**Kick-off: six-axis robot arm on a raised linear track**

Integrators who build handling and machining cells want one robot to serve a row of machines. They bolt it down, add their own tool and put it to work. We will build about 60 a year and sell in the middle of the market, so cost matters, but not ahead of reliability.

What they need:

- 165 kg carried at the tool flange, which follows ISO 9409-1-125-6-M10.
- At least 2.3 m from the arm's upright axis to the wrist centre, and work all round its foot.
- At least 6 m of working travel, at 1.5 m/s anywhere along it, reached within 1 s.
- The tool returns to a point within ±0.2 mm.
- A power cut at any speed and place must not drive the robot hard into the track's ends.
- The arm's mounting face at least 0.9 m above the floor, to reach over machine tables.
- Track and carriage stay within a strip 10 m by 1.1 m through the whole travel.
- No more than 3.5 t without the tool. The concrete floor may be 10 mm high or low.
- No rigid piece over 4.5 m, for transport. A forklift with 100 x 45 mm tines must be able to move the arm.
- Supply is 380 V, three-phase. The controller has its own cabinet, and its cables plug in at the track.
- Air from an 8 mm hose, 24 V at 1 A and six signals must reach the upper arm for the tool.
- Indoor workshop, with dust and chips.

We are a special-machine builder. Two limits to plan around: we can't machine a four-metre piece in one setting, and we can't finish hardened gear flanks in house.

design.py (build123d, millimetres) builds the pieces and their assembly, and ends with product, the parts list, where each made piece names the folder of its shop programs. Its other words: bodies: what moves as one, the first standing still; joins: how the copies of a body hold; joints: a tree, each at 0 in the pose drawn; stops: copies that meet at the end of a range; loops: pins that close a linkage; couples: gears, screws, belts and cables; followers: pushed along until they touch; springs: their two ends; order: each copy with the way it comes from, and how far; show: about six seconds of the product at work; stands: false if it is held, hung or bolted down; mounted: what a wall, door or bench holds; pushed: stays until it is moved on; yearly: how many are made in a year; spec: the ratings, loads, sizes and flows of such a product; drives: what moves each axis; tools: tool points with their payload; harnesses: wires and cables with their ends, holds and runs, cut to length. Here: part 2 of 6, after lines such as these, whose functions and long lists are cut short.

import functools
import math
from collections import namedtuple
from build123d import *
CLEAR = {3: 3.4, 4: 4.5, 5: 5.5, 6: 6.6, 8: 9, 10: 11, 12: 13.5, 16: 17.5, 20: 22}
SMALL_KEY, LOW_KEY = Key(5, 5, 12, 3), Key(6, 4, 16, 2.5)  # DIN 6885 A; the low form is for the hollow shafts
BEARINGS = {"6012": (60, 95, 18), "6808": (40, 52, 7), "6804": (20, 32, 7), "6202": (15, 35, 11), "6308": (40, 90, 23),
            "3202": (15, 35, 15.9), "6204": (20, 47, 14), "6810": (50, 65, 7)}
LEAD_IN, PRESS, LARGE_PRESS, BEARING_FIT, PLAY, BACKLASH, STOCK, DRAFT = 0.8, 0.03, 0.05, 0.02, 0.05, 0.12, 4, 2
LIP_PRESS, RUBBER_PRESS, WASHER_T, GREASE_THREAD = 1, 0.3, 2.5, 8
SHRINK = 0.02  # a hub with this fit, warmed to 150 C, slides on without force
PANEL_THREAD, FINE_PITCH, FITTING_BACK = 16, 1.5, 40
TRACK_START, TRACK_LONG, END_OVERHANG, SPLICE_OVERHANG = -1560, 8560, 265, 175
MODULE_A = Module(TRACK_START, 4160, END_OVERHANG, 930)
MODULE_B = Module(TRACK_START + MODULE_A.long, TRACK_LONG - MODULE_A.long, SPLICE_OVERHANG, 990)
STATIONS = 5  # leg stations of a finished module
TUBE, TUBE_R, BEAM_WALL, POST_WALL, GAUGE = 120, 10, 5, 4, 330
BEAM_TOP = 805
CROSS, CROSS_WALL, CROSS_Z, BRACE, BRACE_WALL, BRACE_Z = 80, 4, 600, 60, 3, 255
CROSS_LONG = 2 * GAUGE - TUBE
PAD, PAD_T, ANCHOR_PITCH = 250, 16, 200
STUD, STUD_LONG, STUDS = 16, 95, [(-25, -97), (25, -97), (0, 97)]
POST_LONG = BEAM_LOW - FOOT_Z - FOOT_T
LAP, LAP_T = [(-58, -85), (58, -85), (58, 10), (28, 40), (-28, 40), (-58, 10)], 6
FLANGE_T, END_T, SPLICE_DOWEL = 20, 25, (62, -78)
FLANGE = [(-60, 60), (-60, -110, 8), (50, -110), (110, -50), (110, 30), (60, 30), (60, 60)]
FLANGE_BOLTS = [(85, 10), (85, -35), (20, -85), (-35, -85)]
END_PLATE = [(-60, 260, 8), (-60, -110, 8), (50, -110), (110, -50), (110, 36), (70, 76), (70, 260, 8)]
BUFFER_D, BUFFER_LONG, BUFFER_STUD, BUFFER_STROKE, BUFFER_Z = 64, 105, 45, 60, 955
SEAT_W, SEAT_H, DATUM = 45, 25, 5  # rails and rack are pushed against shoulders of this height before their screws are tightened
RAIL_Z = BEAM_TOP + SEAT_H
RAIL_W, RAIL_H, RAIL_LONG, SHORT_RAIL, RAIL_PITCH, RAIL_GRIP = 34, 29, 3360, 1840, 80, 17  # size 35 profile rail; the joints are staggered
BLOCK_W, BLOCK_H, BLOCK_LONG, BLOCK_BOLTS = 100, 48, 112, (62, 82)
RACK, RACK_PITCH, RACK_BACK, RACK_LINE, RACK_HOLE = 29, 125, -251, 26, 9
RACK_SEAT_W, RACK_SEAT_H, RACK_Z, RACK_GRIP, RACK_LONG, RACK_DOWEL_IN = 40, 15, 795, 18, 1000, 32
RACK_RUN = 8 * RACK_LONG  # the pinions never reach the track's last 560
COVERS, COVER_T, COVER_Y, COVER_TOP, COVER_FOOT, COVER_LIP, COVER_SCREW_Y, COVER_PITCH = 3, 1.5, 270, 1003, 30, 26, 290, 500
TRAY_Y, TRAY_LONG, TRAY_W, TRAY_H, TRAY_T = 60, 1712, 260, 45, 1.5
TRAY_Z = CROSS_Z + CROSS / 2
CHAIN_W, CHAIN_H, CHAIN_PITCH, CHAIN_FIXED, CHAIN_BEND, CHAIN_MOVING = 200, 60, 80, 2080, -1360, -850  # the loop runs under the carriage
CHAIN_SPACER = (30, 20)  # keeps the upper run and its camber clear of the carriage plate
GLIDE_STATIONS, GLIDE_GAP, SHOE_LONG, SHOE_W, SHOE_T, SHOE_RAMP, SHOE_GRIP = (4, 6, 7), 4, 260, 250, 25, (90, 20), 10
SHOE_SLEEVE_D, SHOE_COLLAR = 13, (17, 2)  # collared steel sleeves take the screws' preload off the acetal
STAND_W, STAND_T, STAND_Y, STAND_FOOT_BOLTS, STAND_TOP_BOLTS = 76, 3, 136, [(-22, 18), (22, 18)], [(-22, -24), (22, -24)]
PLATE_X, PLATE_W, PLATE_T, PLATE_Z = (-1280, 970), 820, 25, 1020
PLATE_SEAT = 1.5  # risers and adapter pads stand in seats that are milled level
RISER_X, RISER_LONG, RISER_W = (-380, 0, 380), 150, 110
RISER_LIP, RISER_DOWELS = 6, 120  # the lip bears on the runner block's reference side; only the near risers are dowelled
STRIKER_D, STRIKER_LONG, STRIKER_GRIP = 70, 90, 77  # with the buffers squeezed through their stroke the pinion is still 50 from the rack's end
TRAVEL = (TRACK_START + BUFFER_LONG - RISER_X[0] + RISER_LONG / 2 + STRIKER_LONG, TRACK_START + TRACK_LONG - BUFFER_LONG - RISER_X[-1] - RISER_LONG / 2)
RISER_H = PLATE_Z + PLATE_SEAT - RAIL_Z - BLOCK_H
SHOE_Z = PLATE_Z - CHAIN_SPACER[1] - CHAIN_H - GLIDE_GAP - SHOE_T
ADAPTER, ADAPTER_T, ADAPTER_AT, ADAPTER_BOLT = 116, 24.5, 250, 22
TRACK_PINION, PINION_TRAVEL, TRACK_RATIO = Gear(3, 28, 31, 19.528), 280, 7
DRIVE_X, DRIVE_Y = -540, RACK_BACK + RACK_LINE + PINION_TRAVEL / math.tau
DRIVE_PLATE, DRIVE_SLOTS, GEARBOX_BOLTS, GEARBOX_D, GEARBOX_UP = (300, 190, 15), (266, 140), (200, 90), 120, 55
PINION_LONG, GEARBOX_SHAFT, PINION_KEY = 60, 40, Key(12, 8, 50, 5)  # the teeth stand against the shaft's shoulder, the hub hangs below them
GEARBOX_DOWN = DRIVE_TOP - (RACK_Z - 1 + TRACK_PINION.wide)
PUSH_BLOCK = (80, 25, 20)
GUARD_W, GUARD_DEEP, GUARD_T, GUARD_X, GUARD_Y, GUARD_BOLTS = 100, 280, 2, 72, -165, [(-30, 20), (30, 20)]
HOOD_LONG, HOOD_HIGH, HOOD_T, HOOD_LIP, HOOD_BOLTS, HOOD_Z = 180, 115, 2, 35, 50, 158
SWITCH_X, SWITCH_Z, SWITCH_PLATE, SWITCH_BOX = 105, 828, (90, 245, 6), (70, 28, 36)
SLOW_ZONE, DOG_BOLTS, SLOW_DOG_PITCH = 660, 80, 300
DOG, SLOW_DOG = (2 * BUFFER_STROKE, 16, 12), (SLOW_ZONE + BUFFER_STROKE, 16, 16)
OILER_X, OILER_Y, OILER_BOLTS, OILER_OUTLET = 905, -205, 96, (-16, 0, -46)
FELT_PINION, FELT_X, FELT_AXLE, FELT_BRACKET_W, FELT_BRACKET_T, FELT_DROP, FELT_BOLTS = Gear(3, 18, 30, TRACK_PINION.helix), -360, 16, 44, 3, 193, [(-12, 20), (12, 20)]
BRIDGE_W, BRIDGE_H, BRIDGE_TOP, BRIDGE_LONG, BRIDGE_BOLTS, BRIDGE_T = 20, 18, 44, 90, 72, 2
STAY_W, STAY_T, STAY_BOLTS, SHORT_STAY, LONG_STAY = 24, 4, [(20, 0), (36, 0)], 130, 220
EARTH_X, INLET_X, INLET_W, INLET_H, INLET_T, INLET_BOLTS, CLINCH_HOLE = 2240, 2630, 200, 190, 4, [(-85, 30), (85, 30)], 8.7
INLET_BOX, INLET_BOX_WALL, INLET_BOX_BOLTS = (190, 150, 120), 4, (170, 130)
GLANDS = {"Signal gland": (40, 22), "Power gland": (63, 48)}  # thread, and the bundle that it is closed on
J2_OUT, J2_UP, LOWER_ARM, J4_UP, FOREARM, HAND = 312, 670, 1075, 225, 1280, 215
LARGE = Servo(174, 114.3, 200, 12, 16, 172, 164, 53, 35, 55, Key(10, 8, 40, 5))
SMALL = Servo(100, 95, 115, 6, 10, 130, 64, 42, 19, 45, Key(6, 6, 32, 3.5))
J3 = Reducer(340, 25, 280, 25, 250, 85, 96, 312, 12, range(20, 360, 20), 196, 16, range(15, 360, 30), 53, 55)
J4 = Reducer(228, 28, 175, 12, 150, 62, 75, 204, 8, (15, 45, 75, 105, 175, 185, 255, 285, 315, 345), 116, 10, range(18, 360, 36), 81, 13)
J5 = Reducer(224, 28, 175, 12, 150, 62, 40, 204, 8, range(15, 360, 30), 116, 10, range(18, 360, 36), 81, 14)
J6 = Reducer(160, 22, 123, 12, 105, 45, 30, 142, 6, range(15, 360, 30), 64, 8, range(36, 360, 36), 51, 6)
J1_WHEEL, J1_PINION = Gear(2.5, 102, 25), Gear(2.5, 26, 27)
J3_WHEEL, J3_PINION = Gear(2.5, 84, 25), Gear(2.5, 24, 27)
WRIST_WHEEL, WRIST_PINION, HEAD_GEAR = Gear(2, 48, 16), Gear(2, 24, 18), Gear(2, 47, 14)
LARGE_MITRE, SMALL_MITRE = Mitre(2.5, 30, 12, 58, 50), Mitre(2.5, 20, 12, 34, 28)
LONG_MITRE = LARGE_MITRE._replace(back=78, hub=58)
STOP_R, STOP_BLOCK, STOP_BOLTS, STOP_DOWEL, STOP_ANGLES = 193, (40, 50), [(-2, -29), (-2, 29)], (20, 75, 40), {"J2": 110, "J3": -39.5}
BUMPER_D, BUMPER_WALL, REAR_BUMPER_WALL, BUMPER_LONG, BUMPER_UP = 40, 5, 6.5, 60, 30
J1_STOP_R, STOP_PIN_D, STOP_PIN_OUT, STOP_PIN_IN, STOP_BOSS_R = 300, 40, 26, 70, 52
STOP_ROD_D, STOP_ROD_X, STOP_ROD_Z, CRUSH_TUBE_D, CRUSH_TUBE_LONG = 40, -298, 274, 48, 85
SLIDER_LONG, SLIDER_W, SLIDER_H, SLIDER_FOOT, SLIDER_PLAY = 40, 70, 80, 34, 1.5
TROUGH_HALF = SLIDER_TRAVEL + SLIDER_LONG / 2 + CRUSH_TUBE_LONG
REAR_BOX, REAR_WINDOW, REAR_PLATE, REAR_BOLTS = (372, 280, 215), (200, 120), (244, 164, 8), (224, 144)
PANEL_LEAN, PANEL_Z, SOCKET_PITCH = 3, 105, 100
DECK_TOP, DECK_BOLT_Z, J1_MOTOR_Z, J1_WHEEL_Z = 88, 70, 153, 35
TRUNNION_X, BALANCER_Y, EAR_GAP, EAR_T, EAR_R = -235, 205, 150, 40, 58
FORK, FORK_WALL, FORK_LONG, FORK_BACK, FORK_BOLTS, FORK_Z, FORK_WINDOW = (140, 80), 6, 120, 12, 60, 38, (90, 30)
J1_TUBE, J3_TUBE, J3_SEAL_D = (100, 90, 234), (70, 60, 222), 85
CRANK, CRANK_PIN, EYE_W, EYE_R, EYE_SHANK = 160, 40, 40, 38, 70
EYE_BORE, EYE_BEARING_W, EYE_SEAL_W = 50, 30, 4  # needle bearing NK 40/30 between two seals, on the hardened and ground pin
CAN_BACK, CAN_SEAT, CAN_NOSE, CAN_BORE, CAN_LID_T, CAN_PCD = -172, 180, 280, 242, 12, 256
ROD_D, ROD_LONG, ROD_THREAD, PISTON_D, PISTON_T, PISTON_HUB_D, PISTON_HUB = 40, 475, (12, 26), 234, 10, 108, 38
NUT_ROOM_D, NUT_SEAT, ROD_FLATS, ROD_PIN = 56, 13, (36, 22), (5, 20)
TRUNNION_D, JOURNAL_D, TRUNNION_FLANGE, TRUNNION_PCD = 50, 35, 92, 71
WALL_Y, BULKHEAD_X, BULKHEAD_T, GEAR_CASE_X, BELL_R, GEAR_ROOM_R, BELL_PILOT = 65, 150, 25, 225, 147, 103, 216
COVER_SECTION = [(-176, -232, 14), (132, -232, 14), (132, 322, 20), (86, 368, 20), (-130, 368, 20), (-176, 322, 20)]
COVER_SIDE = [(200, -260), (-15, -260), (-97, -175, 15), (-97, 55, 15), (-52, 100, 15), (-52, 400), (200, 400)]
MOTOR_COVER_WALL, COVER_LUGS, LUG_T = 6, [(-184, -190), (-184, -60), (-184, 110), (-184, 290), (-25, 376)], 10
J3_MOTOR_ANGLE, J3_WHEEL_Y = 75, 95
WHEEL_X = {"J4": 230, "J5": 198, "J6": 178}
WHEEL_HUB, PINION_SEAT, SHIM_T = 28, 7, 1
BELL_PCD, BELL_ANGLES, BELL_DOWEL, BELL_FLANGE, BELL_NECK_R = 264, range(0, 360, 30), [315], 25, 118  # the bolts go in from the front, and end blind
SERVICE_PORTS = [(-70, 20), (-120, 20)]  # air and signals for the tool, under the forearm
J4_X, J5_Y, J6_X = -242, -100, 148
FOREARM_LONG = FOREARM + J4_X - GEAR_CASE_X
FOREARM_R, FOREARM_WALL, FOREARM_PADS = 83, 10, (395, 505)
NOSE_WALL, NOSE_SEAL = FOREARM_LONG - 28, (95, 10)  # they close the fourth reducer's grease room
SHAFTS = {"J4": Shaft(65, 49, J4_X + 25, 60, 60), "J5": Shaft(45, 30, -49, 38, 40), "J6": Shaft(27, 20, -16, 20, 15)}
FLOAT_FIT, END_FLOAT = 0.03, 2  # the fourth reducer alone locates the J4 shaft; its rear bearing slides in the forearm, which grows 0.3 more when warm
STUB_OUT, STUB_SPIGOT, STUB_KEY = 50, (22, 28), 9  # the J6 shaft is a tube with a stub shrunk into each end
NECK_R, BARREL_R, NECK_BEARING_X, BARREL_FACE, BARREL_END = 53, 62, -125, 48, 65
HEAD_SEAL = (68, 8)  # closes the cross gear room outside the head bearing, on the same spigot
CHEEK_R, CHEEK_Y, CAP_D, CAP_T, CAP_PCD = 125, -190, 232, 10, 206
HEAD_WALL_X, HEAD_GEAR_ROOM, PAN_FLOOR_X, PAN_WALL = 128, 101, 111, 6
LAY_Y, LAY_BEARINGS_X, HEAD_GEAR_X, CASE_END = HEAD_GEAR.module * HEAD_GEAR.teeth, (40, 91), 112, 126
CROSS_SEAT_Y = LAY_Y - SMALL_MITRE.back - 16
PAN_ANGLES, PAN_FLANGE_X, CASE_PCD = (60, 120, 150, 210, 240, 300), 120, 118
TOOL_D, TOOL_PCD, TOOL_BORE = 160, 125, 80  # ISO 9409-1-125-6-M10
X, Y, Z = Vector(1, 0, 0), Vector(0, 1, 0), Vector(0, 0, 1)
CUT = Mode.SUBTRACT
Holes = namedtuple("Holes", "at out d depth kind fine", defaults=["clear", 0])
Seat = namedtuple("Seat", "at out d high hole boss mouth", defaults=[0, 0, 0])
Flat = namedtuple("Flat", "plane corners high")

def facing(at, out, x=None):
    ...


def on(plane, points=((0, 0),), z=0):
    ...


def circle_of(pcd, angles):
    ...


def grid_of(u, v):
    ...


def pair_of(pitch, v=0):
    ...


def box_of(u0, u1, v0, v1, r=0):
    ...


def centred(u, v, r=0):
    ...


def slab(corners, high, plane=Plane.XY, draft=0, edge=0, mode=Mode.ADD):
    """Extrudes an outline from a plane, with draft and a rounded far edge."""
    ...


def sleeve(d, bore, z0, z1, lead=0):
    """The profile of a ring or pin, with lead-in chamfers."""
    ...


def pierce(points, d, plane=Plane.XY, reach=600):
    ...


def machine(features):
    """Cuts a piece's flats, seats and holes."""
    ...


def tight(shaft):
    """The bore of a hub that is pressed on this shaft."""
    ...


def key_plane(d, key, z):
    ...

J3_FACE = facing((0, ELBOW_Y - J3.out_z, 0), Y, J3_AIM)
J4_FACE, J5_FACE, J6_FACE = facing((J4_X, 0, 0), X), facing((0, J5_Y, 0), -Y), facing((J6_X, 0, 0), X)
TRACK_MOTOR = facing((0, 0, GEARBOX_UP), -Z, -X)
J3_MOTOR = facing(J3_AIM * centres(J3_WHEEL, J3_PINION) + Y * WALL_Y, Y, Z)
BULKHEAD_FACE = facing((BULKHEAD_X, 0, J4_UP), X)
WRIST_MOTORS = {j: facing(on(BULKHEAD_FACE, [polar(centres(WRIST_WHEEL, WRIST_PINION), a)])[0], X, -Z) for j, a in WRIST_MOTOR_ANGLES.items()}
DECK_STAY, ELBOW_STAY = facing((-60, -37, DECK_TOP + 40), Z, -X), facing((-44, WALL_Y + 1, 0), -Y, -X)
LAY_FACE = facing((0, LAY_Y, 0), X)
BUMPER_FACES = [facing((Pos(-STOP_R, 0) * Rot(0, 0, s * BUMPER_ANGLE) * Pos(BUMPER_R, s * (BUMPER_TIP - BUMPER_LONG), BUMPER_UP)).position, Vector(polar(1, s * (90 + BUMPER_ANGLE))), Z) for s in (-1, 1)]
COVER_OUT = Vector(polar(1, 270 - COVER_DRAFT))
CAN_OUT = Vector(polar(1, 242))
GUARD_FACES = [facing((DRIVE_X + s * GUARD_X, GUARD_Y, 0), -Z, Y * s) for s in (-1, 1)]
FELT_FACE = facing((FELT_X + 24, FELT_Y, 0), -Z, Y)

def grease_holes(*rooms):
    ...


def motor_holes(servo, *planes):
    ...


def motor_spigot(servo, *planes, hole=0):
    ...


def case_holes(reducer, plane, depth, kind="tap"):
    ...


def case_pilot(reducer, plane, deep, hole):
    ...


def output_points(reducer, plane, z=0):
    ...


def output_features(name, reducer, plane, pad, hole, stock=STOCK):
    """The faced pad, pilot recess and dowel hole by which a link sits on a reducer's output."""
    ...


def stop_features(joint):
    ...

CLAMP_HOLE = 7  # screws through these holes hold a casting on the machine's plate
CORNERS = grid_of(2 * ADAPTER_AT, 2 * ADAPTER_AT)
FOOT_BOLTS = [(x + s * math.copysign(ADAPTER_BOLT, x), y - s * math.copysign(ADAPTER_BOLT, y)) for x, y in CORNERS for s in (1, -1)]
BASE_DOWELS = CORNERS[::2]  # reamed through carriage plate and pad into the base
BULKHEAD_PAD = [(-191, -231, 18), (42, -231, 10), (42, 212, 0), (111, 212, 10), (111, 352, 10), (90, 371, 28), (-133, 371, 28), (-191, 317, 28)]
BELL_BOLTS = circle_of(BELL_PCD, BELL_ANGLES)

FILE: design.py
J3_SCREWS = case_holes(J3, J3_FACE, 23)
ELBOW_CUTS = {
    "clamp holes": Holes([Vector(x, WALL_Y, z) for x, z in ((133, -218), (20, 179), (-85, -168))], -Y, CLAMP_HOLE, 86),
    "J3 seat": Seat(on(J3_FACE), Y, J3.d + 8, STOCK, 262),
    "J3 pilot": case_pilot(J3, J3_FACE, J3.back + 2, 262),
    "J3 screws": J3_SCREWS,
    "J3 screw ways": Holes([p for p in J3_SCREWS.at if p.X < -80], Y, 10, 71),
    "J3 motor face": Flat(facing(J3_MOTOR.origin, -Y), centred(182, 182, 12), STOCK),
    "J3 motor spigot": motor_spigot(LARGE, J3_MOTOR, hole=72),
    "J3 motor screws": motor_holes(LARGE, J3_MOTOR),
    "seal seat": Seat([Y * (WALL_Y + 10)], -Y, J3_SEAL_D, 10, 70, mouth=10),
    "stay screws": Holes(on(ELBOW_STAY, STAY_BOLTS), -Y, 6, 14, "tap"),
    "bulkhead": Flat(facing((BULKHEAD_X, 0, 0), -X), [(u + math.copysign(3, u), -v - math.copysign(3, v - J4_UP), r) for u, v, r in BULKHEAD_PAD], STOCK),
    "top lug seat": Seat(on(Plane.YZ, COVER_LUGS[-1:], BULKHEAD_X), -X, 30, STOCK),
    "wrist motor spigots": motor_spigot(SMALL, *WRIST_MOTORS.values()),
    "pinion ways": Seat([on(p, z=BULKHEAD_T + 1)[0] for p in WRIST_MOTORS.values()], -X, 56, BULKHEAD_T - 4),
    "wrist motor screws": motor_holes(SMALL, *WRIST_MOTORS.values()),
    "bell screws": Holes(on(BULKHEAD_FACE, BELL_BOLTS, GEAR_CASE_X - BULKHEAD_X), X, 12, 30, "tap"),
    "cover screws": Holes(on(Plane.YZ, COVER_LUGS, BULKHEAD_X), -X, 6, 12, "tap"),
    "service ports": Holes(on(Plane.YZ, SERVICE_PORTS, BULKHEAD_X + BULKHEAD_T), X, PANEL_THREAD, BULKHEAD_T + 1, "tap through", FINE_PITCH),
    "spare thread": Holes([Vector(-97, 73, -56)], -X, 6, 8, "tap"),
    **stop_features("J3"),
    "bell face": Seat([Vector(GEAR_CASE_X, 0, J4_UP)], X, 2 * BELL_R + 6, STOCK, 200),
    "bell pilot": Seat([Vector(GEAR_CASE_X - 6, 0, J4_UP)], X, BELL_PILOT, 6, 200, mouth=6),
    "bell dowel": Holes(on(BULKHEAD_FACE, circle_of(BELL_PCD, BELL_DOWEL), GEAR_CASE_X - BULKHEAD_X), X, 10, 12, "ream"),
    **grease_holes("J3", "bell")}

MOTOR_COVER_CUTS = {
    "rim": Flat(Plane.YZ.offset(BULKHEAD_X), box_of(-200, 155, -240, 392, 12), STOCK),
    "side threads": Holes(on(facing((BULKHEAD_X + STOCK, COVER_SECTION[0][0], -72), COVER_OUT, Z.cross(COVER_OUT)), [(-220, 0), (-118, 0), (-52, 112), (-52, -36), (-52, -84)]), COVER_OUT, 6, MOTOR_COVER_WALL + 1, "tap through"),
    "rear thread": Holes([Vector(COVER_SIDE[2][0], -63, -56)], -X, 6, MOTOR_COVER_WALL + 1, "tap through"),
    "lug holes": Holes(on(Plane.YZ, COVER_LUGS, BULKHEAD_X + STOCK), X, CLAMP_HOLE, LUG_T + STOCK + 1)}

FOREARM_NOSE = Plane.XY.offset(FOREARM_LONG)
WEB_Z, WEB_SEAT = WHEEL_X["J4"] + WHEEL_HUB - GEAR_CASE_X, BEARINGS["6012"][2] + END_FLOAT
FOREARM_CUTS = {
    "spigot end": Seat([Z * -5], -Z, 2 * BELL_R + 6, 7, 196),
    "bell face": Seat([Z * 0], -Z, 2 * BELL_R + 6, 5, boss=BELL_PILOT - 2 * PLAY, mouth=5),
    "web face": Seat([Z * WEB_Z], -Z, 115, 3, 80),
    "bearing seat": Seat([Z * (WEB_Z + WEB_SEAT)], -Z, BEARINGS["6012"][1] + FLOAT_FIT, WEB_SEAT, 80, mouth=WEB_SEAT),
    "bell bolts": Holes(on(Plane.XY, BELL_BOLTS), -Z, CLEAR[12], BELL_FLANGE + 1),
    "flange back": Seat([Z * BELL_FLANGE], Z, 2 * BELL_R + 6, 4, boss=2 * BELL_NECK_R + 1),
    "bell dowel": Holes(on(Plane.XY, circle_of(BELL_PCD, BELL_DOWEL)), -Z, 10, 12, "ream"),
    "nose": Seat(on(FOREARM_NOSE), Z, 242, 7, 140),
    "J4 pilot": case_pilot(J4, FOREARM_NOSE, J4.back + 2, 140),
    "seal seat": Seat([Z * (NOSE_WALL - NOSE_SEAL[1])], Z, NOSE_SEAL[0], NOSE_SEAL[1], 80, mouth=NOSE_SEAL[1]),
    "J4 screws": case_holes(J4, FOREARM_NOSE, 19),
    "dress threads": Holes([Vector(0, FOREARM_R + 9, z) for z in FOREARM_PADS], Y, 8, 10, "tap"),
    **grease_holes("J4")}

NECK_FACE = J4_FACE.offset(J4.out_z)
NECK_BORE = NECK_BEARING_X + BEARINGS["6308"][2] - NECK_FACE.origin.X
WRIST_HOUSING_CUTS = {
    **output_features("J4", J4, NECK_FACE, 172, 76, 7),
    "J4 screws": Holes(output_points(J4, NECK_FACE), -X, 10, 18.5, "tap"),
    "neck bore": Seat(on(NECK_FACE, z=NECK_BORE), -X, BEARINGS["6308"][1] - BEARING_FIT, NECK_BORE, 76, mouth=NECK_BORE),
    "J5 seat": Seat(on(J5_FACE), -Y, J5.d + 8, 7, 84),
    "J5 pilot": case_pilot(J5, J5_FACE, J5.back + 1, 84),
    "J5 screws": case_holes(J5, J5_FACE, 28, "tap through"),
    "spigot end": Seat([Y * BARREL_END], Y, 66, 6),
    "spigot": Seat([Y * BARREL_FACE], Y, 104, BARREL_END - BARREL_FACE, boss=BEARINGS["6810"][0] + BEARING_FIT / 2, mouth=BARREL_END - BARREL_FACE),
    "cross bearing seat": Seat([Y * CROSS_SEAT_Y], Y, BEARINGS["3202"][1] - BEARING_FIT, BARREL_END - CROSS_SEAT_Y, mouth=BARREL_END - CROSS_SEAT_Y),
    "cross way": Seat([Y * 31], Y, 30, CROSS_SEAT_Y - 31),
    **grease_holes("J5")}

CHEEK_FACE = J5_FACE.offset(J5.out_z)
CASE_BOLTS, CASE_DOWELS, PAN_BOLTS = circle_of(CASE_PCD, (0, 48, 96, -48, -96)), circle_of(CASE_PCD, (72, -24)), circle_of(J6.pcd, PAN_ANGLES)
WRIST_HEAD_CUTS = {
    **output_features("J5", J5, CHEEK_FACE, 168, 0),
    "cheek": Seat([Y * CHEEK_Y], -Y, CAP_D + 10, STOCK),
    "J5 bolt seats": Seat(output_points(J5, CHEEK_FACE, 17), -Y, 20, 11),
    "J5 bolts": Holes(output_points(J5, CHEEK_FACE, 17), -Y, CLEAR[10], 18),
    "cap screws": Holes(on(facing(Y * CHEEK_Y, -Y), circle_of(CAP_PCD, range(30, 360, 60))), -Y, 5, 31, "tap through"),
    "clamp holes": Holes([Vector(160, -122, z) for z in (-55, 55)], X, CLAMP_HOLE, 46),
    "front": Flat(Plane.YZ.offset(J6_X), box_of(-88, 172, -98, 98, 10), STOCK),
    "J6 pilot": case_pilot(J6, J6_FACE, J6.back + 1, HEAD_GEAR_ROOM - 12),
    "gear way": Seat([X * (HEAD_WALL_X - STOCK - 1)], X, HEAD_GEAR_ROOM, J6_X - J6.back - HEAD_WALL_X + STOCK, HEAD_GEAR_ROOM - 12),
    "J6 screws": case_holes(J6, J6_FACE, J6_X - HEAD_WALL_X + STOCK + 1, "tap through"),
    "back": Flat(facing((HEAD_WALL_X, 0, 0), -X), box_of(-76, 172, -98, 98, 10), STOCK),
    "pan screws": Holes(on(J6_FACE, PAN_BOLTS), X, 5, J6_X - HEAD_WALL_X + STOCK + 1, "tap through"),
    "case dowels": Holes(on(LAY_FACE, CASE_DOWELS, J6_X), X, 6, J6_X - HEAD_WALL_X + STOCK + 1, "ream through"),
    "case bolts": Holes(on(LAY_FACE, CASE_BOLTS, J6_X), X, CLEAR[5], J6_X - HEAD_WALL_X + 1)}

LAY_FLOOR, HEAD_SEAL_Y = LAY_BEARINGS_X[1] + BEARINGS["6204"][2], BARREL_FACE + 1 + HEAD_SEAL[1]
GEAR_CASE_CUTS = {
    "joint face": Flat(Plane.YZ.offset(HEAD_WALL_X), box_of(-78, 168, -78, 78, 12), STOCK + 1),
    "gear room": Seat([Vector(PAN_FLOOR_X, y, 0) for y in (0, LAY_Y)], X, HEAD_GEAR_ROOM, HEAD_WALL_X - PAN_FLOOR_X),
    "keeper room": Seat(on(LAY_FACE, z=LAY_FLOOR), X, 76, PAN_FLOOR_X - LAY_FLOOR),
    "lay bore": Seat(on(LAY_FACE, z=LAY_BEARINGS_X[0]), X, BEARINGS["6204"][1] - BEARING_FIT, LAY_FLOOR - LAY_BEARINGS_X[0], mouth=LAY_FLOOR - LAY_BEARINGS_X[0]),
    "mitre way": Holes(on(LAY_FACE, z=LAY_BEARINGS_X[0]), X, 44, 20),
    "keeper screws": Holes(on(LAY_FACE, [(0, 29), (0, -29)], LAY_FLOOR), X, 5, 10, "tap"),
    "case screws": Holes(on(LAY_FACE, CASE_BOLTS, HEAD_WALL_X), X, 5, 12, "tap"),
    "dowels": Holes(on(LAY_FACE, CASE_DOWELS, HEAD_WALL_X), X, 6, 12, "ream"),
    "pan screw seats": Seat(on(Plane.YZ, PAN_BOLTS, PAN_FLANGE_X), -X, 13, STOCK),
    "pan screws": Holes(on(Plane.YZ, PAN_BOLTS, PAN_FLANGE_X), -X, CLEAR[5], HEAD_WALL_X - PAN_FLANGE_X + 1),
    "outer face": Seat([Y * CASE_END], Y, 98, STOCK + 1),
    "cross bore": Seat([Y * (HEAD_SEAL_Y - 1)], Y, BEARINGS["6810"][1] - BEARING_FIT, CASE_END - HEAD_SEAL_Y + 1, 52, mouth=CASE_END - HEAD_SEAL_Y + 1),
    "inner face": Seat([Y * (BARREL_FACE + 1)], -Y, 94, STOCK, 52),
    "seal seat": Seat([Y * HEAD_SEAL_Y], -Y, *HEAD_SEAL, 52, mouth=HEAD_SEAL[1]),
    **grease_holes("cross", "J6")}

TOOL_T = HAND - J6_X - J6.out_z
TOOL_FLANGE_CUTS = {
    "output recess": Seat([Z * 0], -Z, J6.out_d, 3, mouth=3),
    "tool pilot": Seat([Z * (TOOL_T - 8)], Z, TOOL_BORE, 8, mouth=8),
    "bolt seats": Seat(output_points(J6, Plane.XY, 5.5), Z, 14, TOOL_T - 5.5),
    "bolts": Holes(output_points(J6, Plane.XY, 5.5), Z, CLEAR[8], 7),
    "output dowel": Holes([X * (J6.out_pcd / 2)], -Z, 10, TOOL_T - 7, "ream through"),
    "tool screws": Holes(on(Plane.XY, circle_of(TOOL_PCD, range(30, 360, 60)), TOOL_T), Z, 10, TOOL_T + 4, "tap through"),
    "tool dowel": Holes(on(Plane.XY, [(TOOL_PCD / 2, 0)], TOOL_T), Z, 10, TOOL_T + 4, "ream through")}

PLATE_FACE = Plane.XY.offset(PLATE_T)
RISERS = [(x, s * GAUGE) for s in (-1, 1) for x in RISER_X]
RISER_BOLTS = [(x + u, y + v) for x, y in RISERS for u, v in grid_of(*BLOCK_BOLTS)]
PUSH_AT = Vector(DRIVE_X - 100, DRIVE_Y + DRIVE_PLATE[1] / 2 + 5 + PUSH_BLOCK[1] / 2, PLATE_T)
CHAIN_BOLTS, CHAIN_TIE = [(25, -85), (25, 85)], 105
PLATE_BRIDGES = [facing((CHAIN_MOVING + CHAIN_TIE, TRAY_Y + s * 35, 0), -Z) for s in (-1, 1)] + [facing((-180, -345, PLATE_T), Z), facing((-600, -345, PLATE_T), Z), facing((-770, -130, PLATE_T), Z, Y)]
HOSE_BRIDGES = [facing((x, OILER_Y - 5, 0), -Z) for x in (-150, 200, 550)]
PLATE_OPENINGS = [(-1000, 0, 260), (0, 0, 380), (600, 40, 380), (OILER_X, OILER_Y, 40), (-105, -345, 30)]
CARRIAGE_CUTS = {
    **{f"riser seat {k}": Flat(facing((x, y, PLATE_SEAT), -Z), centred(RISER_LONG + 12, RISER_W + 12, 10), PLATE_SEAT) for k, (x, y) in enumerate(RISERS, 1)},
    **{f"pad seat {k}": Flat(facing((x, y, PLATE_T - PLATE_SEAT), Z), centred(ADAPTER + 6, ADAPTER + 6, 10), PLATE_SEAT) for k, (x, y) in enumerate(CORNERS, 1)},
    "lifting threads": Holes(on(facing((sum(PLATE_X) / 2, 0, PLATE_T), Z), grid_of(1400, 520)), Z, 12, PLATE_T + 1, "tap through"),
    "riser bolts": Holes(on(PLATE_FACE, RISER_BOLTS), Z, CLEAR[10], PLATE_T + 1),
    "riser dowels": Holes(on(Plane.XY, [(x + u, -GAUGE) for x in RISER_X for u, _ in pair_of(RISER_DOWELS)], PLATE_SEAT), -Z, 10, PLATE_T, "ream through"),
    "base dowels": Holes(on(PLATE_FACE, BASE_DOWELS, -PLATE_SEAT), Z, 16, PLATE_T, "ream through"),
    "arm screws": Holes(on(PLATE_FACE, FOOT_BOLTS, -PLATE_SEAT), Z, 20, PLATE_T, "tap through"),
    "drive screws": Holes(on(facing((DRIVE_X, DRIVE_Y, PLATE_T), Z), grid_of(*DRIVE_SLOTS)), Z, 12, PLATE_T + 1, "tap through"),
    "push block screws": Holes(on(facing(PUSH_AT, Z), pair_of(54)), Z, 8, PLATE_T + 1, "tap through"),
    "oiler screws": Holes(on(facing((OILER_X, OILER_Y, PLATE_T), Z), pair_of(OILER_BOLTS)), Z, 6, 14, "tap"),
    "switch screws": Holes(on(facing((SWITCH_X, -PLATE_W / 2, PLATE_T / 2), -Y), pair_of(60)), -Y, 6, 14, "tap"),
    "chain screws": Holes(on(facing((CHAIN_MOVING, TRAY_Y, 0), Z), CHAIN_BOLTS), -Z, 6, 14, "tap"),
    "lower bridge screws": Holes([p for face in PLATE_BRIDGES[:2] + HOSE_BRIDGES for p in on(face, pair_of(BRIDGE_BOLTS))], -Z, 6, 12, "tap"),
    "guard screws": Holes([p for face in GUARD_FACES for p in on(face, GUARD_BOLTS)], -Z, 6, 12, "tap"),
    "felt bracket screws": Holes(on(FELT_FACE, FELT_BOLTS), -Z, 6, 12, "tap"),
    "upper bridge screws": Holes([p for face in PLATE_BRIDGES[2:] for p in on(face, pair_of(BRIDGE_BOLTS))], Z, 6, 12, "tap")}

RISER_CUTS = {
    "block seat": Flat(facing((0, 0, 0), -Z), box_of(-RISER_LONG / 2 - 12, RISER_LONG / 2 + 12, -RISER_W / 2 - 5, BLOCK_W / 2), RISER_LIP),
    "bolts": Holes(on(Plane.XY, grid_of(*BLOCK_BOLTS), RISER_H), Z, 13, RISER_H + 1),
    "dowels": Holes(on(Plane.XY, pair_of(RISER_DOWELS), RISER_H), Z, 10, 16, "ream"),
    "striker screw": Holes([Vector(-RISER_LONG / 2, 0, BUFFER_Z - RAIL_Z - BLOCK_H)], -X, 12, 26, "tap")}
CHAIN_SPACER_CUTS = {"bolts": Holes(on(Plane.XY, [(0, v) for _, v in CHAIN_BOLTS], CHAIN_SPACER[1]), Z, CLEAR[6], CHAIN_SPACER[1] + 1)}
FLANGE_CUTS = {"dowel": Holes(on(Plane.XY, [SPLICE_DOWEL], FLANGE_T / 2), Z, 12, FLANGE_T + 1, "ream through")}
DRIVE_PLATE_CUTS = {
    "pilot": Seat([Z * (-DRIVE_PLATE[2] - 0.5)], Z, GEARBOX_D, DRIVE_PLATE[2] + 0.5, GEARBOX_D - 6, mouth=DRIVE_PLATE[2] + 0.5),
    "gearbox screws": Holes(on(Plane.XY, grid_of(*GEARBOX_BOLTS)), Z, 10, DRIVE_PLATE[2] + 1, "tap through")}
PUSH_BLOCK_CUTS = {
    "bolts": Holes(on(Plane.XY, pair_of(54), PUSH_BLOCK[2]), Z, CLEAR[8], PUSH_BLOCK[2] + 1),
    "push screw": Holes([Vector(0, PUSH_BLOCK[1] / 2, 10)], Y, 10, PUSH_BLOCK[1] + 1, "tap through")}
FLOOR_PAD_CUTS = {"studs": Holes(on(Plane.XY, STUDS, PAD_T), Z, STUD, PAD_T + 1, "tap through")}
DOG_CUTS = {"bolts": Holes(on(Plane.XY, pair_of(DOG_BOLTS), DOG[2]), Z, CLEAR[5], DOG[2] + 1)}
SLOW_DOG_BOLTS = [*pair_of(DOG_BOLTS), *((x, 0) for x in range(DOG_BOLTS // 2 + SLOW_DOG_PITCH, SLOW_ZONE, SLOW_DOG_PITCH))]
SLOW_DOG_CUTS = {"bolts": Holes(on(Plane.XY, SLOW_DOG_BOLTS, SLOW_DOG[2]), Z, CLEAR[5], SLOW_DOG[2] + 1)}
ROD_EYE_CUTS = {
    "bush bore": Seat([Z * (-EYE_W / 2 - 0.5)], Z, EYE_BORE - BEARING_FIT, EYE_W + 0.5, mouth=EYE_W + 0.5),
    "nipple": Holes([X * EYE_R], X, GREASE_THREAD, EYE_R - EYE_BORE / 2 + 1, "tap through"),
    "rod thread": Holes([X * -EYE_SHANK], -X, 20, 30, "tap"),
    "cross pin": Holes([Vector(ROD_PIN[1] - EYE_SHANK, 0, EYE_W / 2)], Z, ROD_PIN[0], EYE_W + 1)}
ROD_CUTS = {  # the rod is tightened by its flats, and then drilled with the eye and pinned
    **{f"flat {k}": Flat(facing((s * ROD_FLATS[0] / 2, 0, ROD_LONG - 16), X * s, Z), centred(ROD_FLATS[1], 50), (ROD_D - ROD_FLATS[0]) / 2) for k, s in enumerate((-1, 1), 1)},
    "cross pin": Holes([Vector(10, 0, ROD_LONG + ROD_PIN[1])], X, ROD_PIN[0], 21)}
STOP_BLOCK_CUTS = {
    "bolts": Holes(on(Plane.XY, STOP_BOLTS, STOP_BLOCK[1]), Z, CLEAR[16], STOP_BLOCK[1] + 1),
    "dowel": Holes([Z * 0], -Z, STOP_DOWEL[0], STOP_DOWEL[1] - STOP_DOWEL[2] + 1, "ream"),  # blind, so the block keeps the dowel in
    **{f"bumper {k}": Holes(on(face), face.z_dir, 8, 14, "tap through") for k, face in enumerate(BUMPER_FACES, 1)}}
STOP_SLIDER_CUTS = {"bush bore": Seat([Z * (-SLIDER_LONG / 2 - 0.5)], Z, STOP_ROD_D + 4, SLIDER_LONG + 0.5, mouth=SLIDER_LONG + 0.5)}
STOP_ROD_CUTS = {f"end screw {k}": Holes([Z * s * (TROUGH_HALF - PLAY / 2)], Z * s, 16, 35, "tap") for k, s in enumerate((-1, 1), 1)}
STOP_PIN_CUTS = {"screw": Holes([Z * STOP_PIN_IN], Z, 12, 24, "tap")}
FORK_CUTS = {"window": Flat(Plane.XY.offset(FORK[0] - FORK_WALL - 1), centred(*FORK_WINDOW, 10), FORK_WALL + 1),
             "bolts": Holes(on(Plane.XY, pair_of(FORK_BOLTS)), -Z, CLEAR[16], FORK_WALL + 1)}
DOG_Y = -GAUGE - 40
DOG_X = {MODULE_A: SWITCH_X + TRAVEL[0], MODULE_B: SWITCH_X + TRAVEL[1]}  # where the switch stands as the buffers are touched
# The dowel holes are drilled and reamed through rack and seat together, once each length is set to the last with a companion rack
RACK_DOWELS = [x + u for x in range(0, RACK_RUN, RACK_LONG) for u in (RACK_DOWEL_IN, RACK_LONG - RACK_DOWEL_IN)]


def middle(module):
    return module.start + module.long / 2


def stations(module):
    return [module.start + module.first + k * module.pitch for k in range(STATIONS)]


EARTH_HOLE = Holes([Vector(EARTH_X - middle(MODULE_A), TUBE / 2, -20)], Y, 5, BEAM_WALL + 1, "tap through")
BEAM_THREADS = Holes(on(facing((60 - MODULE_A.long / 2, -TUBE / 2, 18), -Y), grid_of(40, 40)), -Y, 8, BEAM_WALL + 1, "tap through")


def beam_cuts(module, near):
    covers = [(i * module.long / COVERS + k * COVER_PITCH, GAUGE - COVER_SCREW_Y) for i in (-1, 0, 1) for k in (-1, 0, 1)]
    dogs = [(DOG_X[module] - middle(module) + (u if module is MODULE_A else -u), DOG_Y + GAUGE) for u, _ in SLOW_DOG_BOLTS] if near else []
    earth = {"earth screw": EARTH_HOLE, "bracket threads": BEAM_THREADS} if near and module is MODULE_A else {}
    return {"screws": Holes(on(Plane.XY, covers + dogs, TUBE / 2), Z, 5, BEAM_WALL + 1, "tap through"), **earth}


def rail_seat_cuts(span):
    return {"seat": Flat(Plane.XY.offset(SEAT_H), box_of(-span.long / 2 - 12, span.long / 2 + 12, -SEAT_W / 2 - 2, RAIL_W / 2), DATUM),
            "rail screws": Holes([Vector(x - span.long / 2, 0, SEAT_H) for x in range(RAIL_PITCH // 2, span.long, RAIL_PITCH)], Z, 8, 15, "tap")}


def rack_seat_cuts(span):
    back = RACK_BACK + GAUGE - TUBE / 2
    row = lambda along: [Vector(TRACK_START + x - middle(span), back + RACK_HOLE, 0) for x in along if abs(TRACK_START + x - middle(span)) < span.long / 2]
    return {"seat": Flat(Plane.XY, box_of(-span.long / 2 - 12, span.long / 2 + 12, back, RACK_SEAT_W + 4), DATUM),
            "rack screws": Holes(row((k + 0.5) * RACK_PITCH for k in range(RACK_RUN // RACK_PITCH)), Z, 8, RACK_SEAT_H + 1, "tap through"),
            "rack dowels": Holes(row(RACK_DOWELS), Z, 8, RACK_SEAT_H + 1, "ream through")}


def shaft_long(joint):
    return FOREARM + SHAFTS[joint].front - WHEEL_X[joint]


def shaft_keys(joint):
    """The key of a wrist shaft, and the planes of its two seats."""
    shaft, (key, rear, front) = SHAFTS[joint], (SMALL_KEY, STUB_KEY, STUB_KEY) if joint == "J6" else (LOW_KEY, 18, 14)
    return key, [key_plane(shaft.wheel, key, rear), key_plane(shaft.nose, key, shaft_long(joint) - front)]


CROSS_KEYS = [key_plane(15, SMALL_KEY, z) for z in (25, LAY_Y - 25)]
LAY_KEYS = [key_plane(15, SMALL_KEY, 25), key_plane(20, SMALL_KEY, 117)]
STUB_KEYS = {"Rear stub": [key_plane(SHAFTS["J6"].wheel, SMALL_KEY, STUB_KEY)], "Front stub": [key_plane(SHAFTS["J6"].nose, SMALL_KEY, STUB_KEY)]}
CROSS_MEMBER_CUTS = {"tray screws": Holes([Vector(0, TRAY_Y + s * 114, CROSS / 2) for s in (-1, 1)], Z, 4, CROSS_WALL + 1, "tap through"),
                     "stand screws": Holes([Vector(u, TRAY_Y + s * (STAND_Y + v), CROSS / 2) for s in (-1, 1) for u, v in STAND_FOOT_BOLTS], Z, 4, CROSS_WALL + 1, "tap through")}
SHOE_BOLTS = on(Plane.XY, [(u, s * (STAND_Y + v)) for s in (-1, 1) for u, v in STAND_TOP_BOLTS], SHOE_GRIP)
SHOE_CUTS = {"screw seats": Seat(SHOE_BOLTS, Z, SHOE_COLLAR[0] + 1, SHOE_T - SHOE_GRIP), "screws": Holes(SHOE_BOLTS, Z, SHOE_SLEEVE_D, SHOE_GRIP + 1)}
BRACE_CUTS = {"vent": Holes([Z * (-BRACE / 2)], -Z, 6, BRACE_WALL + 1)}
BUFFER_UP = BUFFER_Z - BEAM_TOP + TUBE / 2
END_PLATE_CUTS = {
    "bolts": Holes(on(Plane.XY, FLANGE_BOLTS, END_T / 2), Z, CLEAR[16], END_T + 1),
    "buffer": Holes([Vector(0, BUFFER_UP, END_T / 2)], Z, CLEAR[12], END_T + 1)}
ADAPTER_CUTS = {"bolts": Holes([Vector(s * ADAPTER_BOLT, -s * ADAPTER_BOLT, ADAPTER_T) for s in (-1, 1)], Z, CLEAR[20], ADAPTER_T + 1),
                "dowel": Holes([Z * ADAPTER_T], Z, 16, ADAPTER_T + 1, "ream through")}
LID_BOLTS = circle_of(CAN_PCD, range(0, 360, 45))
BALANCER_LID_CUTS = {"bolts": Holes(on(Plane.XY, [*LID_BOLTS, (0, 90)], CAN_LID_T), Z, CLEAR[6], CAN_LID_T + 1)}  # and a breather

BALANCER_CAN_CUTS = {
    "rim": Seat([Z * CAN_BACK], -Z, 280, STOCK, CAN_BORE - 4),
    "nose": Seat([Z * CAN_NOSE], Z, 104, STOCK, 34),
    "bush bore": Holes([Z * CAN_NOSE], Z, ROD_D + 4, 60, "ream through"),
    "lid screws": Holes(on(Plane.XY, LID_BOLTS, CAN_BACK), -Z, 6, 15, "tap"),
    "oil hole": Holes([CAN_OUT * 137.3 - Z * 84], CAN_OUT, 12, 18, "tap through"),
    **{f"trunnion bore {k}": Holes([X * s * 143], X * s, JOURNAL_D + 4, 26, "ream through") for k, s in enumerate((-1, 1), 1)}}
BASE_STAY = facing((0, -14, 0), -Z, Y)
CONNECTOR_PLATE_CUTS = {
    "bolts": Holes(on(Plane.XY, grid_of(*REAR_BOLTS)), -Z, CLEAR[6], REAR_PLATE[2] + 1),
    "stay screws": Holes(on(BASE_STAY, STAY_BOLTS), -Z, 6, REAR_PLATE[2] + 1, "tap through"),
    "air union": Holes([Vector(-87, 0, REAR_PLATE[2])], Z, PANEL_THREAD, REAR_PLATE[2] + 1, "tap through", FINE_PITCH),
    "earth screw": Holes([Vector(-15, 44, 0)], -Z, 5, REAR_PLATE[2] + 1, "tap through")}
SOCKET_BOLTS = grid_of(32, 130)  # heavy-duty connector housing, size 24B
INLET_FACE = facing((0, INLET_T / 2, 82), Y)
INLET_CUTS = {"air union": Holes(on(INLET_FACE, [(0, -91)]), Y, PANEL_THREAD, INLET_T + 1, "tap through", FINE_PITCH)}

# Tapped holes and sockets of bought units
BLOCK_CUTS = {"screws": Holes(on(Plane.XY, grid_of(*BLOCK_BOLTS), BLOCK_H), Z, 10, 18, "tap through")}
GEARBOX_CUTS = {"motor screws": motor_holes(LARGE, TRACK_MOTOR)}
GEARBOX_SHAFT_CUTS = {"end screw": Holes([Z * (1 - GEARBOX_DOWN - PINION_LONG)], -Z, 12, 24, "tap")}
SWITCH_CUTS = {"screws": Holes(on(Plane.XY, pair_of(50)), -Z, 6, 12, "tap")}
INLET_BOX_CUTS = {"screws": Holes(on(Plane.XY, grid_of(*INLET_BOX_BOLTS)), -Z, 5, 14, "tap"),
                  **{name: Holes([Vector(u, 0, INLET_BOX[2])], Z, thread, INLET_BOX_WALL + 1, "tap through", FINE_PITCH) for (name, (thread, _)), (u, _) in zip(GLANDS.items(), pair_of(SOCKET_PITCH))}}
HOOD_THREADS = {f"hood screws {k}": Holes(on(facing((0, s * LARGE.square / 2, -HOOD_Z), Y * s), pair_of(HOOD_BOLTS)), Y * s, 6, 12, "tap") for k, s in enumerate((-1, 1), 1)}
SERVO_SOCKETS = {LARGE: {"power": ((95, 0, -140), 42), "signal": ((88, 0, -195), 24)}, SMALL: {"power": ((50, 0, -138), 18), "signal": ((40, 0, -158), 14)}}


def socket_cuts(plane, t):
    return {"socket screws": Holes(on(plane, [(u + a, b) for u, _ in pair_of(SOCKET_PITCH) for a, b in SOCKET_BOLTS]), plane.z_dir, 4, t + 1, "tap through")}


def output_cuts(reducer):
    face = Plane.XY.offset(reducer.out_z)
    through = Holes(output_points(reducer, face), Z, CLEAR[reducer.out_screw], reducer.out_z + reducer.back + 1)
    tapped = Holes(output_points(reducer, face), Z, reducer.out_screw, 1.5 * reducer.out_screw + 6, "tap")
    return {"screws": through if reducer is J4 else tapped, "dowel": Holes(on(face, [(reducer.out_pcd / 2, 0)]), Z, 10, 10, "ream")}


# ======== Folded sheet: corners of the middle line ========
COVER_WALL_AT = COVER_SCREW_Y - COVER_Y
COVER_FOLDS = [(COVER_WALL_AT - COVER_FOOT, COVER_T / 2), (COVER_WALL_AT, COVER_T / 2), (COVER_WALL_AT, COVER_TOP - BEAM_TOP), (COVER_WALL_AT + COVER_LIP, COVER_TOP - BEAM_TOP)]
TRAY_FOLDS = [(-TRAY_W / 2, TRAY_H), (-TRAY_W / 2, TRAY_T / 2), (TRAY_W / 2, TRAY_T / 2), (TRAY_W / 2, TRAY_H)]
HOOD_HALF = (LARGE.square + HOOD_T) / 2
HOOD_FOLDS = [(-HOOD_HALF - HOOD_LIP, -14), (-HOOD_HALF, -14), (-HOOD_HALF, HOOD_HIGH), (HOOD_HALF, HOOD_HIGH), (HOOD_HALF, -14), (HOOD_HALF + HOOD_LIP, -14)]
BRIDGE_HALF = [(BRIDGE_TOP / 2, BRIDGE_H - BRIDGE_T / 2), (BRIDGE_TOP / 2, BRIDGE_T / 2), (BRIDGE_LONG / 2, BRIDGE_T / 2)]
BRIDGE_FOLDS = [(-u, v) for u, v in BRIDGE_HALF[::-1]] + BRIDGE_HALF
STAY_FOLDS = {long: [(0, long), (0, STAY_T / 2), (STAY_BOLTS[1][0] + 9, STAY_T / 2)] for long in (SHORT_STAY, LONG_STAY)}
INLET_FOLDS = [(0, INLET_H), (0, INLET_T / 2), (45, INLET_T / 2)]
FELT_FOLDS = [(-40, FELT_DROP), (0, FELT_DROP), (0, FELT_BRACKET_T / 2), (32, FELT_BRACKET_T / 2)]
GUARD_FOLDS = [(2 - GUARD_X, GUARD_DEEP), (0, GUARD_DEEP), (0, GUARD_T / 2), (32, GUARD_T / 2)]
STAND_FOLDS = [(-44, SHOE_Z - TRAY_Z - STAND_T / 2), (0, SHOE_Z - TRAY_Z - STAND_T / 2), (0, STAND_T / 2), (30, STAND_T / 2)]
TRAY_ENDS = range(TRACK_START, TRACK_START + TRACK_LONG + 1, TRAY_LONG)
TRAY_SCREWS = [(x, p.Y - TRAY_Y) for module in (MODULE_A, MODULE_B) for x in stations(module) for p in CROSS_MEMBER_CUTS["tray screws"].at]
TRAY_BRIDGES = [(CHAIN_FIXED + CHAIN_TIE, s * 35) for s in (-1, 1)]
TRAY_NUTS = [(CHAIN_FIXED + u, v) for u, v in CHAIN_BOLTS] + [(x + u, y) for x, y in TRAY_BRIDGES for u, _ in pair_of(BRIDGE_BOLTS)] + [(INLET_X + v, u) for u, v in INLET_BOLTS]


def cover_long(module):
    return module.long // COVERS - 4


# ======== Turned pieces: corners (r, z) ========
def stepped(*steps):
    """A shaft of steps (diameter, from, to), chamfered at both ends."""
    corners = [(d / 2, z) for d, z0, z1 in steps for z in (z0, z1)]
    (r0, z0), (r1, z1) = corners[0], corners[-1]
    return [(0, z0), (r0 - LEAD_IN, z0), (r0, z0 + LEAD_IN), *corners[1:-1], (r1, z1 - LEAD_IN), (r1 - LEAD_IN, z1), (0, z1)]


def bored(profile, bore, lead=LEAD_IN):
    z0, z1, b = profile[0][1], profile[-1][1], bore / 2
    return [(b + lead, z0), *profile[1:-1], (b + lead, z1), (b, z1 - lead), (b, z0 + lead)]


def cable_tube(d, bore, long, seat):
    return bored(stepped((d - PLAY, -long, -seat - 3), (d + 3 * PRESS, -seat, 0), (d + 12, 0, 4)), bore, 2)


def shaft_profile(joint):
    """Gears and bearings go against shoulders; each hollow shaft carries the next one in a bearing, whose seat closes to size under the shrunk wheel."""
    shaft, long = SHAFTS[joint], shaft_long(joint)
    socket = lambda d, deep: [(shaft.bore / 2, deep), (d / 2, deep), (d / 2, LEAD_IN), (d / 2 + LEAD_IN, 0)]
    if joint == "J6":
        ends = [(r, STUB_OUT + z) for r, z in socket(STUB_SPIGOT[0], STUB_SPIGOT[1] + 1)]
        return [*stepped((shaft.d, STUB_OUT, long - STUB_OUT))[1:-1], *((r, long - z) for r, z in ends[::-1]), *ends]
    steps = {"J4": [(shaft.wheel, WHEEL_HUB + BEARINGS["6012"][2]), (shaft.d, long - 68)],
             "J5": [(shaft.wheel, WHEEL_HUB), (BEARINGS["6808"][0], 39), (43, 42), (shaft.d, long - shaft.front + NECK_BEARING_X)]}[joint] + [(shaft.nose, long)]
    _, seat, wide = BEARINGS["6808" if joint == "J4" else "6804"]
    return [*stepped(*((d, z0, z1) for (_, z0), (d, z1) in zip([(0, 0), *steps], steps)))[1:-1], (shaft.bore / 2, long), *socket(seat + SHRINK, wide)]


def stub(journal, long, shoulder):
    return stepped((journal, 0, long), (shoulder, long, long + 3), (SHAFTS["J6"].d, long + 3, STUB_OUT), (STUB_SPIGOT[0] + PRESS, STUB_OUT, STUB_OUT + STUB_SPIGOT[1]))


CRANK_LONG = 50 + EYE_W + 1
PROFILES = {
    "Cross shaft": stepped((15, 16, SMALL_MITRE.back), (20, SMALL_MITRE.back, CROSS_SEAT_Y), (15, CROSS_SEAT_Y, LAY_Y - 16)),
    "Lay shaft": stepped((15, 16, SMALL_MITRE.back), (20, SMALL_MITRE.back, 54), (25, 54, LAY_BEARINGS_X[1]), (20, LAY_BEARINGS_X[1], HEAD_GEAR_X + HEAD_GEAR.wide)),
    "Rear stub": stub(SHAFTS["J6"].wheel, WHEEL_X["J5"] - WHEEL_X["J6"] + BEARINGS["6804"][2], 23),
    "Front stub": stub(SHAFTS["J6"].nose, SHAFTS["J6"].front + SMALL_MITRE.back + BEARINGS["6202"][2], 20),
    "Bearing spacer": sleeve(89.8, 80, 0, NECK_BEARING_X - NECK_FACE.origin.X, LEAD_IN),
    "Bevel spacer": sleeve(52, SHAFTS["J5"].nose + 0.2, 0, -NECK_BEARING_X - BEARINGS["6308"][2] - LONG_MITRE.back, LEAD_IN),  # its length is ground to set the mesh
    "J1 cable tube": cable_tube(*J1_TUBE, 20),
    "J3 cable tube": cable_tube(*J3_TUBE, 40),
    "Trunnion pin": stepped((JOURNAL_D - PLAY, -EAR_T - 26, -EAR_T - 6), (TRUNNION_D - PLAY, -EAR_T - 6, 0), (TRUNNION_FLANGE, 0, 8)),
    "Crank pin": bored(stepped((CRANK_PIN - BEARING_FIT, 0, CRANK_LONG), (56, CRANK_LONG, CRANK_LONG + 9)), CLEAR[12]),
    "Balancer rod": stepped((20, -ROD_THREAD[0], PISTON_HUB - 5), (16, PISTON_HUB - 5, PISTON_HUB), (ROD_D - PLAY, PISTON_HUB, ROD_LONG),
                            (16, ROD_LONG, ROD_LONG + 5), (20, ROD_LONG + 5, ROD_LONG + ROD_THREAD[1])),
    "Spring plate": [*bored(stepped((PISTON_D, -PISTON_T, 0), (PISTON_HUB_D, 0, PISTON_HUB)), 21)[1:-1],
                     (10.5, NUT_SEAT), (NUT_ROOM_D / 2, NUT_SEAT), (NUT_ROOM_D / 2, LEAD_IN - PISTON_T), (NUT_ROOM_D / 2 + LEAD_IN, -PISTON_T)],
    "Pinion washer": bored(stepped((56, 0, 6)), CLEAR[12]),
    "Striker": bored(stepped((STRIKER_D, 0, STRIKER_LONG)), CLEAR[12]),
    "Bumper": bored(stepped((BUMPER_D, 0, BUMPER_LONG)), CLEAR[8]),
    "Crush tube": bored(stepped((CRUSH_TUBE_D, 0, CRUSH_TUBE_LONG)), tight(STOP_ROD_D - PLAY)),
    "Stop rod": stepped((STOP_ROD_D - PLAY, PLAY / 2 - TROUGH_HALF, TROUGH_HALF - PLAY / 2)),
    "Stop pin": stepped((STOP_PIN_D - PLAY, -STOP_PIN_OUT, STOP_PIN_IN)),
    "Wrist cap": [(0, 0), (CAP_D / 2, 0), (CAP_D / 2, CAP_T - 5), (CAP_D / 2 - 5, CAP_T), (0, CAP_T)],
    "Tool flange": stepped((TOOL_D, -3, TOOL_T))}
TRUNNION_PIN_CUTS = {"bolts": Holes(on(Plane.XY, circle_of(TRUNNION_PCD, range(45, 360, 90)), 8), Z, CLEAR[8], 9),
                     "nipple": Holes([Z * 8], Z, GREASE_THREAD, 10, "tap"), "grease way": Holes([Z * 8], Z, 5, EAR_T + 27),
                     "grease outlet": Holes([Vector(0, JOURNAL_D / 2, -EAR_T - 16)], Y, 3, JOURNAL_D / 2)}
CAP_BOLTS = circle_of(CAP_PCD, range(30, 360, 60))
STRIKER_CUTS = {"screw seat": Seat([Z * STRIKER_GRIP], Z, 20, STRIKER_LONG - STRIKER_GRIP)}
BUMPER_CUTS, REAR_BUMPER_CUTS = ({"hollow": Seat([Z * BUMPER_WALL], Z, BUMPER_D - 2 * wall, BUMPER_LONG - BUMPER_WALL)} for wall in (BUMPER_WALL, REAR_BUMPER_WALL))
WRIST_CAP_CUTS = {"screw seats": Seat(on(Plane.XY, CAP_BOLTS, 4), Z, 10, CAP_T - 4), "screws": Holes(on(Plane.XY, CAP_BOLTS, 4), Z, CLEAR[5], 5),
                  "jacking thread": Holes([Z * CAP_T], Z, GREASE_THREAD, CAP_T + 1, "tap through")}

# Gears: teeth, length, hub, bore, key
# The teeth are hobbed with 0.05 of stock a flank; after hardening a gear shop hones them on their ground bores to quality 6
ARM_GEARS = {
    "J1 pinion": (J1_PINION, J1_MOTOR_Z - PINION_SEAT - J1_WHEEL_Z + 1, 54, LARGE.shaft - SHRINK, LARGE.key),
    "J3 pinion": (J3_PINION, J3_WHEEL_Y + J3_WHEEL.wide + 1 - WALL_Y - PINION_SEAT, 52, LARGE.shaft - SHRINK, LARGE.key),
    **{f"{j} pinion": (WRIST_PINION, x + WRIST_WHEEL.wide + 1 - BULKHEAD_X - PINION_SEAT, 36, SMALL.shaft - SHRINK, SMALL.key) for j, x in WHEEL_X.items()},
    "J4 wheel": (WRIST_WHEEL, WHEEL_HUB, 71, SHAFTS["J4"].wheel - SHRINK, LOW_KEY),
    "J5 wheel": (WRIST_WHEEL, WHEEL_HUB, 54, SHAFTS["J5"].wheel - SHRINK, LOW_KEY),
    "J6 wheel": (WRIST_WHEEL, WHEEL_X["J5"] - WHEEL_X["J6"] - SHIM_T, 32, SHAFTS["J6"].wheel - SHRINK, SMALL_KEY),
    "Head gear": (HEAD_GEAR, HEAD_GEAR_X + HEAD_GEAR.wide - LAY_FLOOR - 1, 34, tight(20), SMALL_KEY)}
GEARS = {**ARM_GEARS, "Track pinion": (TRACK_PINION, PINION_LONG, 72, tight(GEARBOX_SHAFT), PINION_KEY)}


# ======== Track ========
def box_tube(size, wall, r, long, plane):
    with BuildSketch() as section:
        RectangleRounded(*size, r)
        RectangleRounded(size[0] - 2 * wall, size[1] - 2 * wall, r - wall, mode=CUT)
    slab(section.face(), long, plane)


def make_beam(module, near):
    long = module.long - 2 * FLANGE_T
    with BuildPart() as beam:
        box_tube((TUBE, TUBE), BEAM_WALL, TUBE_R, long, Plane.YZ.offset(-long / 2))
        machine(beam_cuts(module, near))
    return beam.part


def make_post():
    with BuildPart() as post:
        box_tube((TUBE, TUBE), POST_WALL, TUBE_R, POST_LONG, Plane.XY)
    return post.part


def make_cross_member():
    with BuildPart() as member:
        box_tube((CROSS, CROSS), CROSS_WALL, 2 * CROSS_WALL, CROSS_LONG, Plane.XZ.offset(-CROSS_LONG / 2))
        machine(CROSS_MEMBER_CUTS)
    return member.part


def make_brace(module):
    long = module.pitch - TUBE
    with BuildPart() as brace:
        box_tube((BRACE, BRACE), BRACE_WALL, 2 * BRACE_WALL, long, Plane.YZ.offset(-long / 2))
        machine(BRACE_CUTS)
    return brace.part


def make_rail_seat(span):
    with BuildPart() as seat:
        slab(centred(span.long, SEAT_W), SEAT_H + DATUM)
        machine(rail_seat_cuts(span))
    return seat.part


def make_rack_seat(span):
    with BuildPart() as seat:
        slab(box_of(-span.long / 2, span.long / 2, 0, RACK_SEAT_W), RACK_SEAT_H + DATUM, Plane.XY.offset(-RACK_SEAT_H))
        machine(rack_seat_cuts(span))
    return seat.part


def make_beam_flange():
    with BuildPart() as flange:
        slab(FLANGE, FLANGE_T, Plane.XY.offset(-FLANGE_T / 2))
        pierce([*FLANGE_BOLTS, (0, 0)], CLEAR[16])
        machine(FLANGE_CUTS)
    return flange.part


def make_end_plate():
    with BuildPart() as plate:
        slab(END_PLATE, END_T, Plane.XY.offset(-END_T / 2))
        machine(END_PLATE_CUTS)
    return plate.part


def make_lap_plate():
    with BuildPart() as plate:
        slab(LAP, LAP_T)
    return plate.part
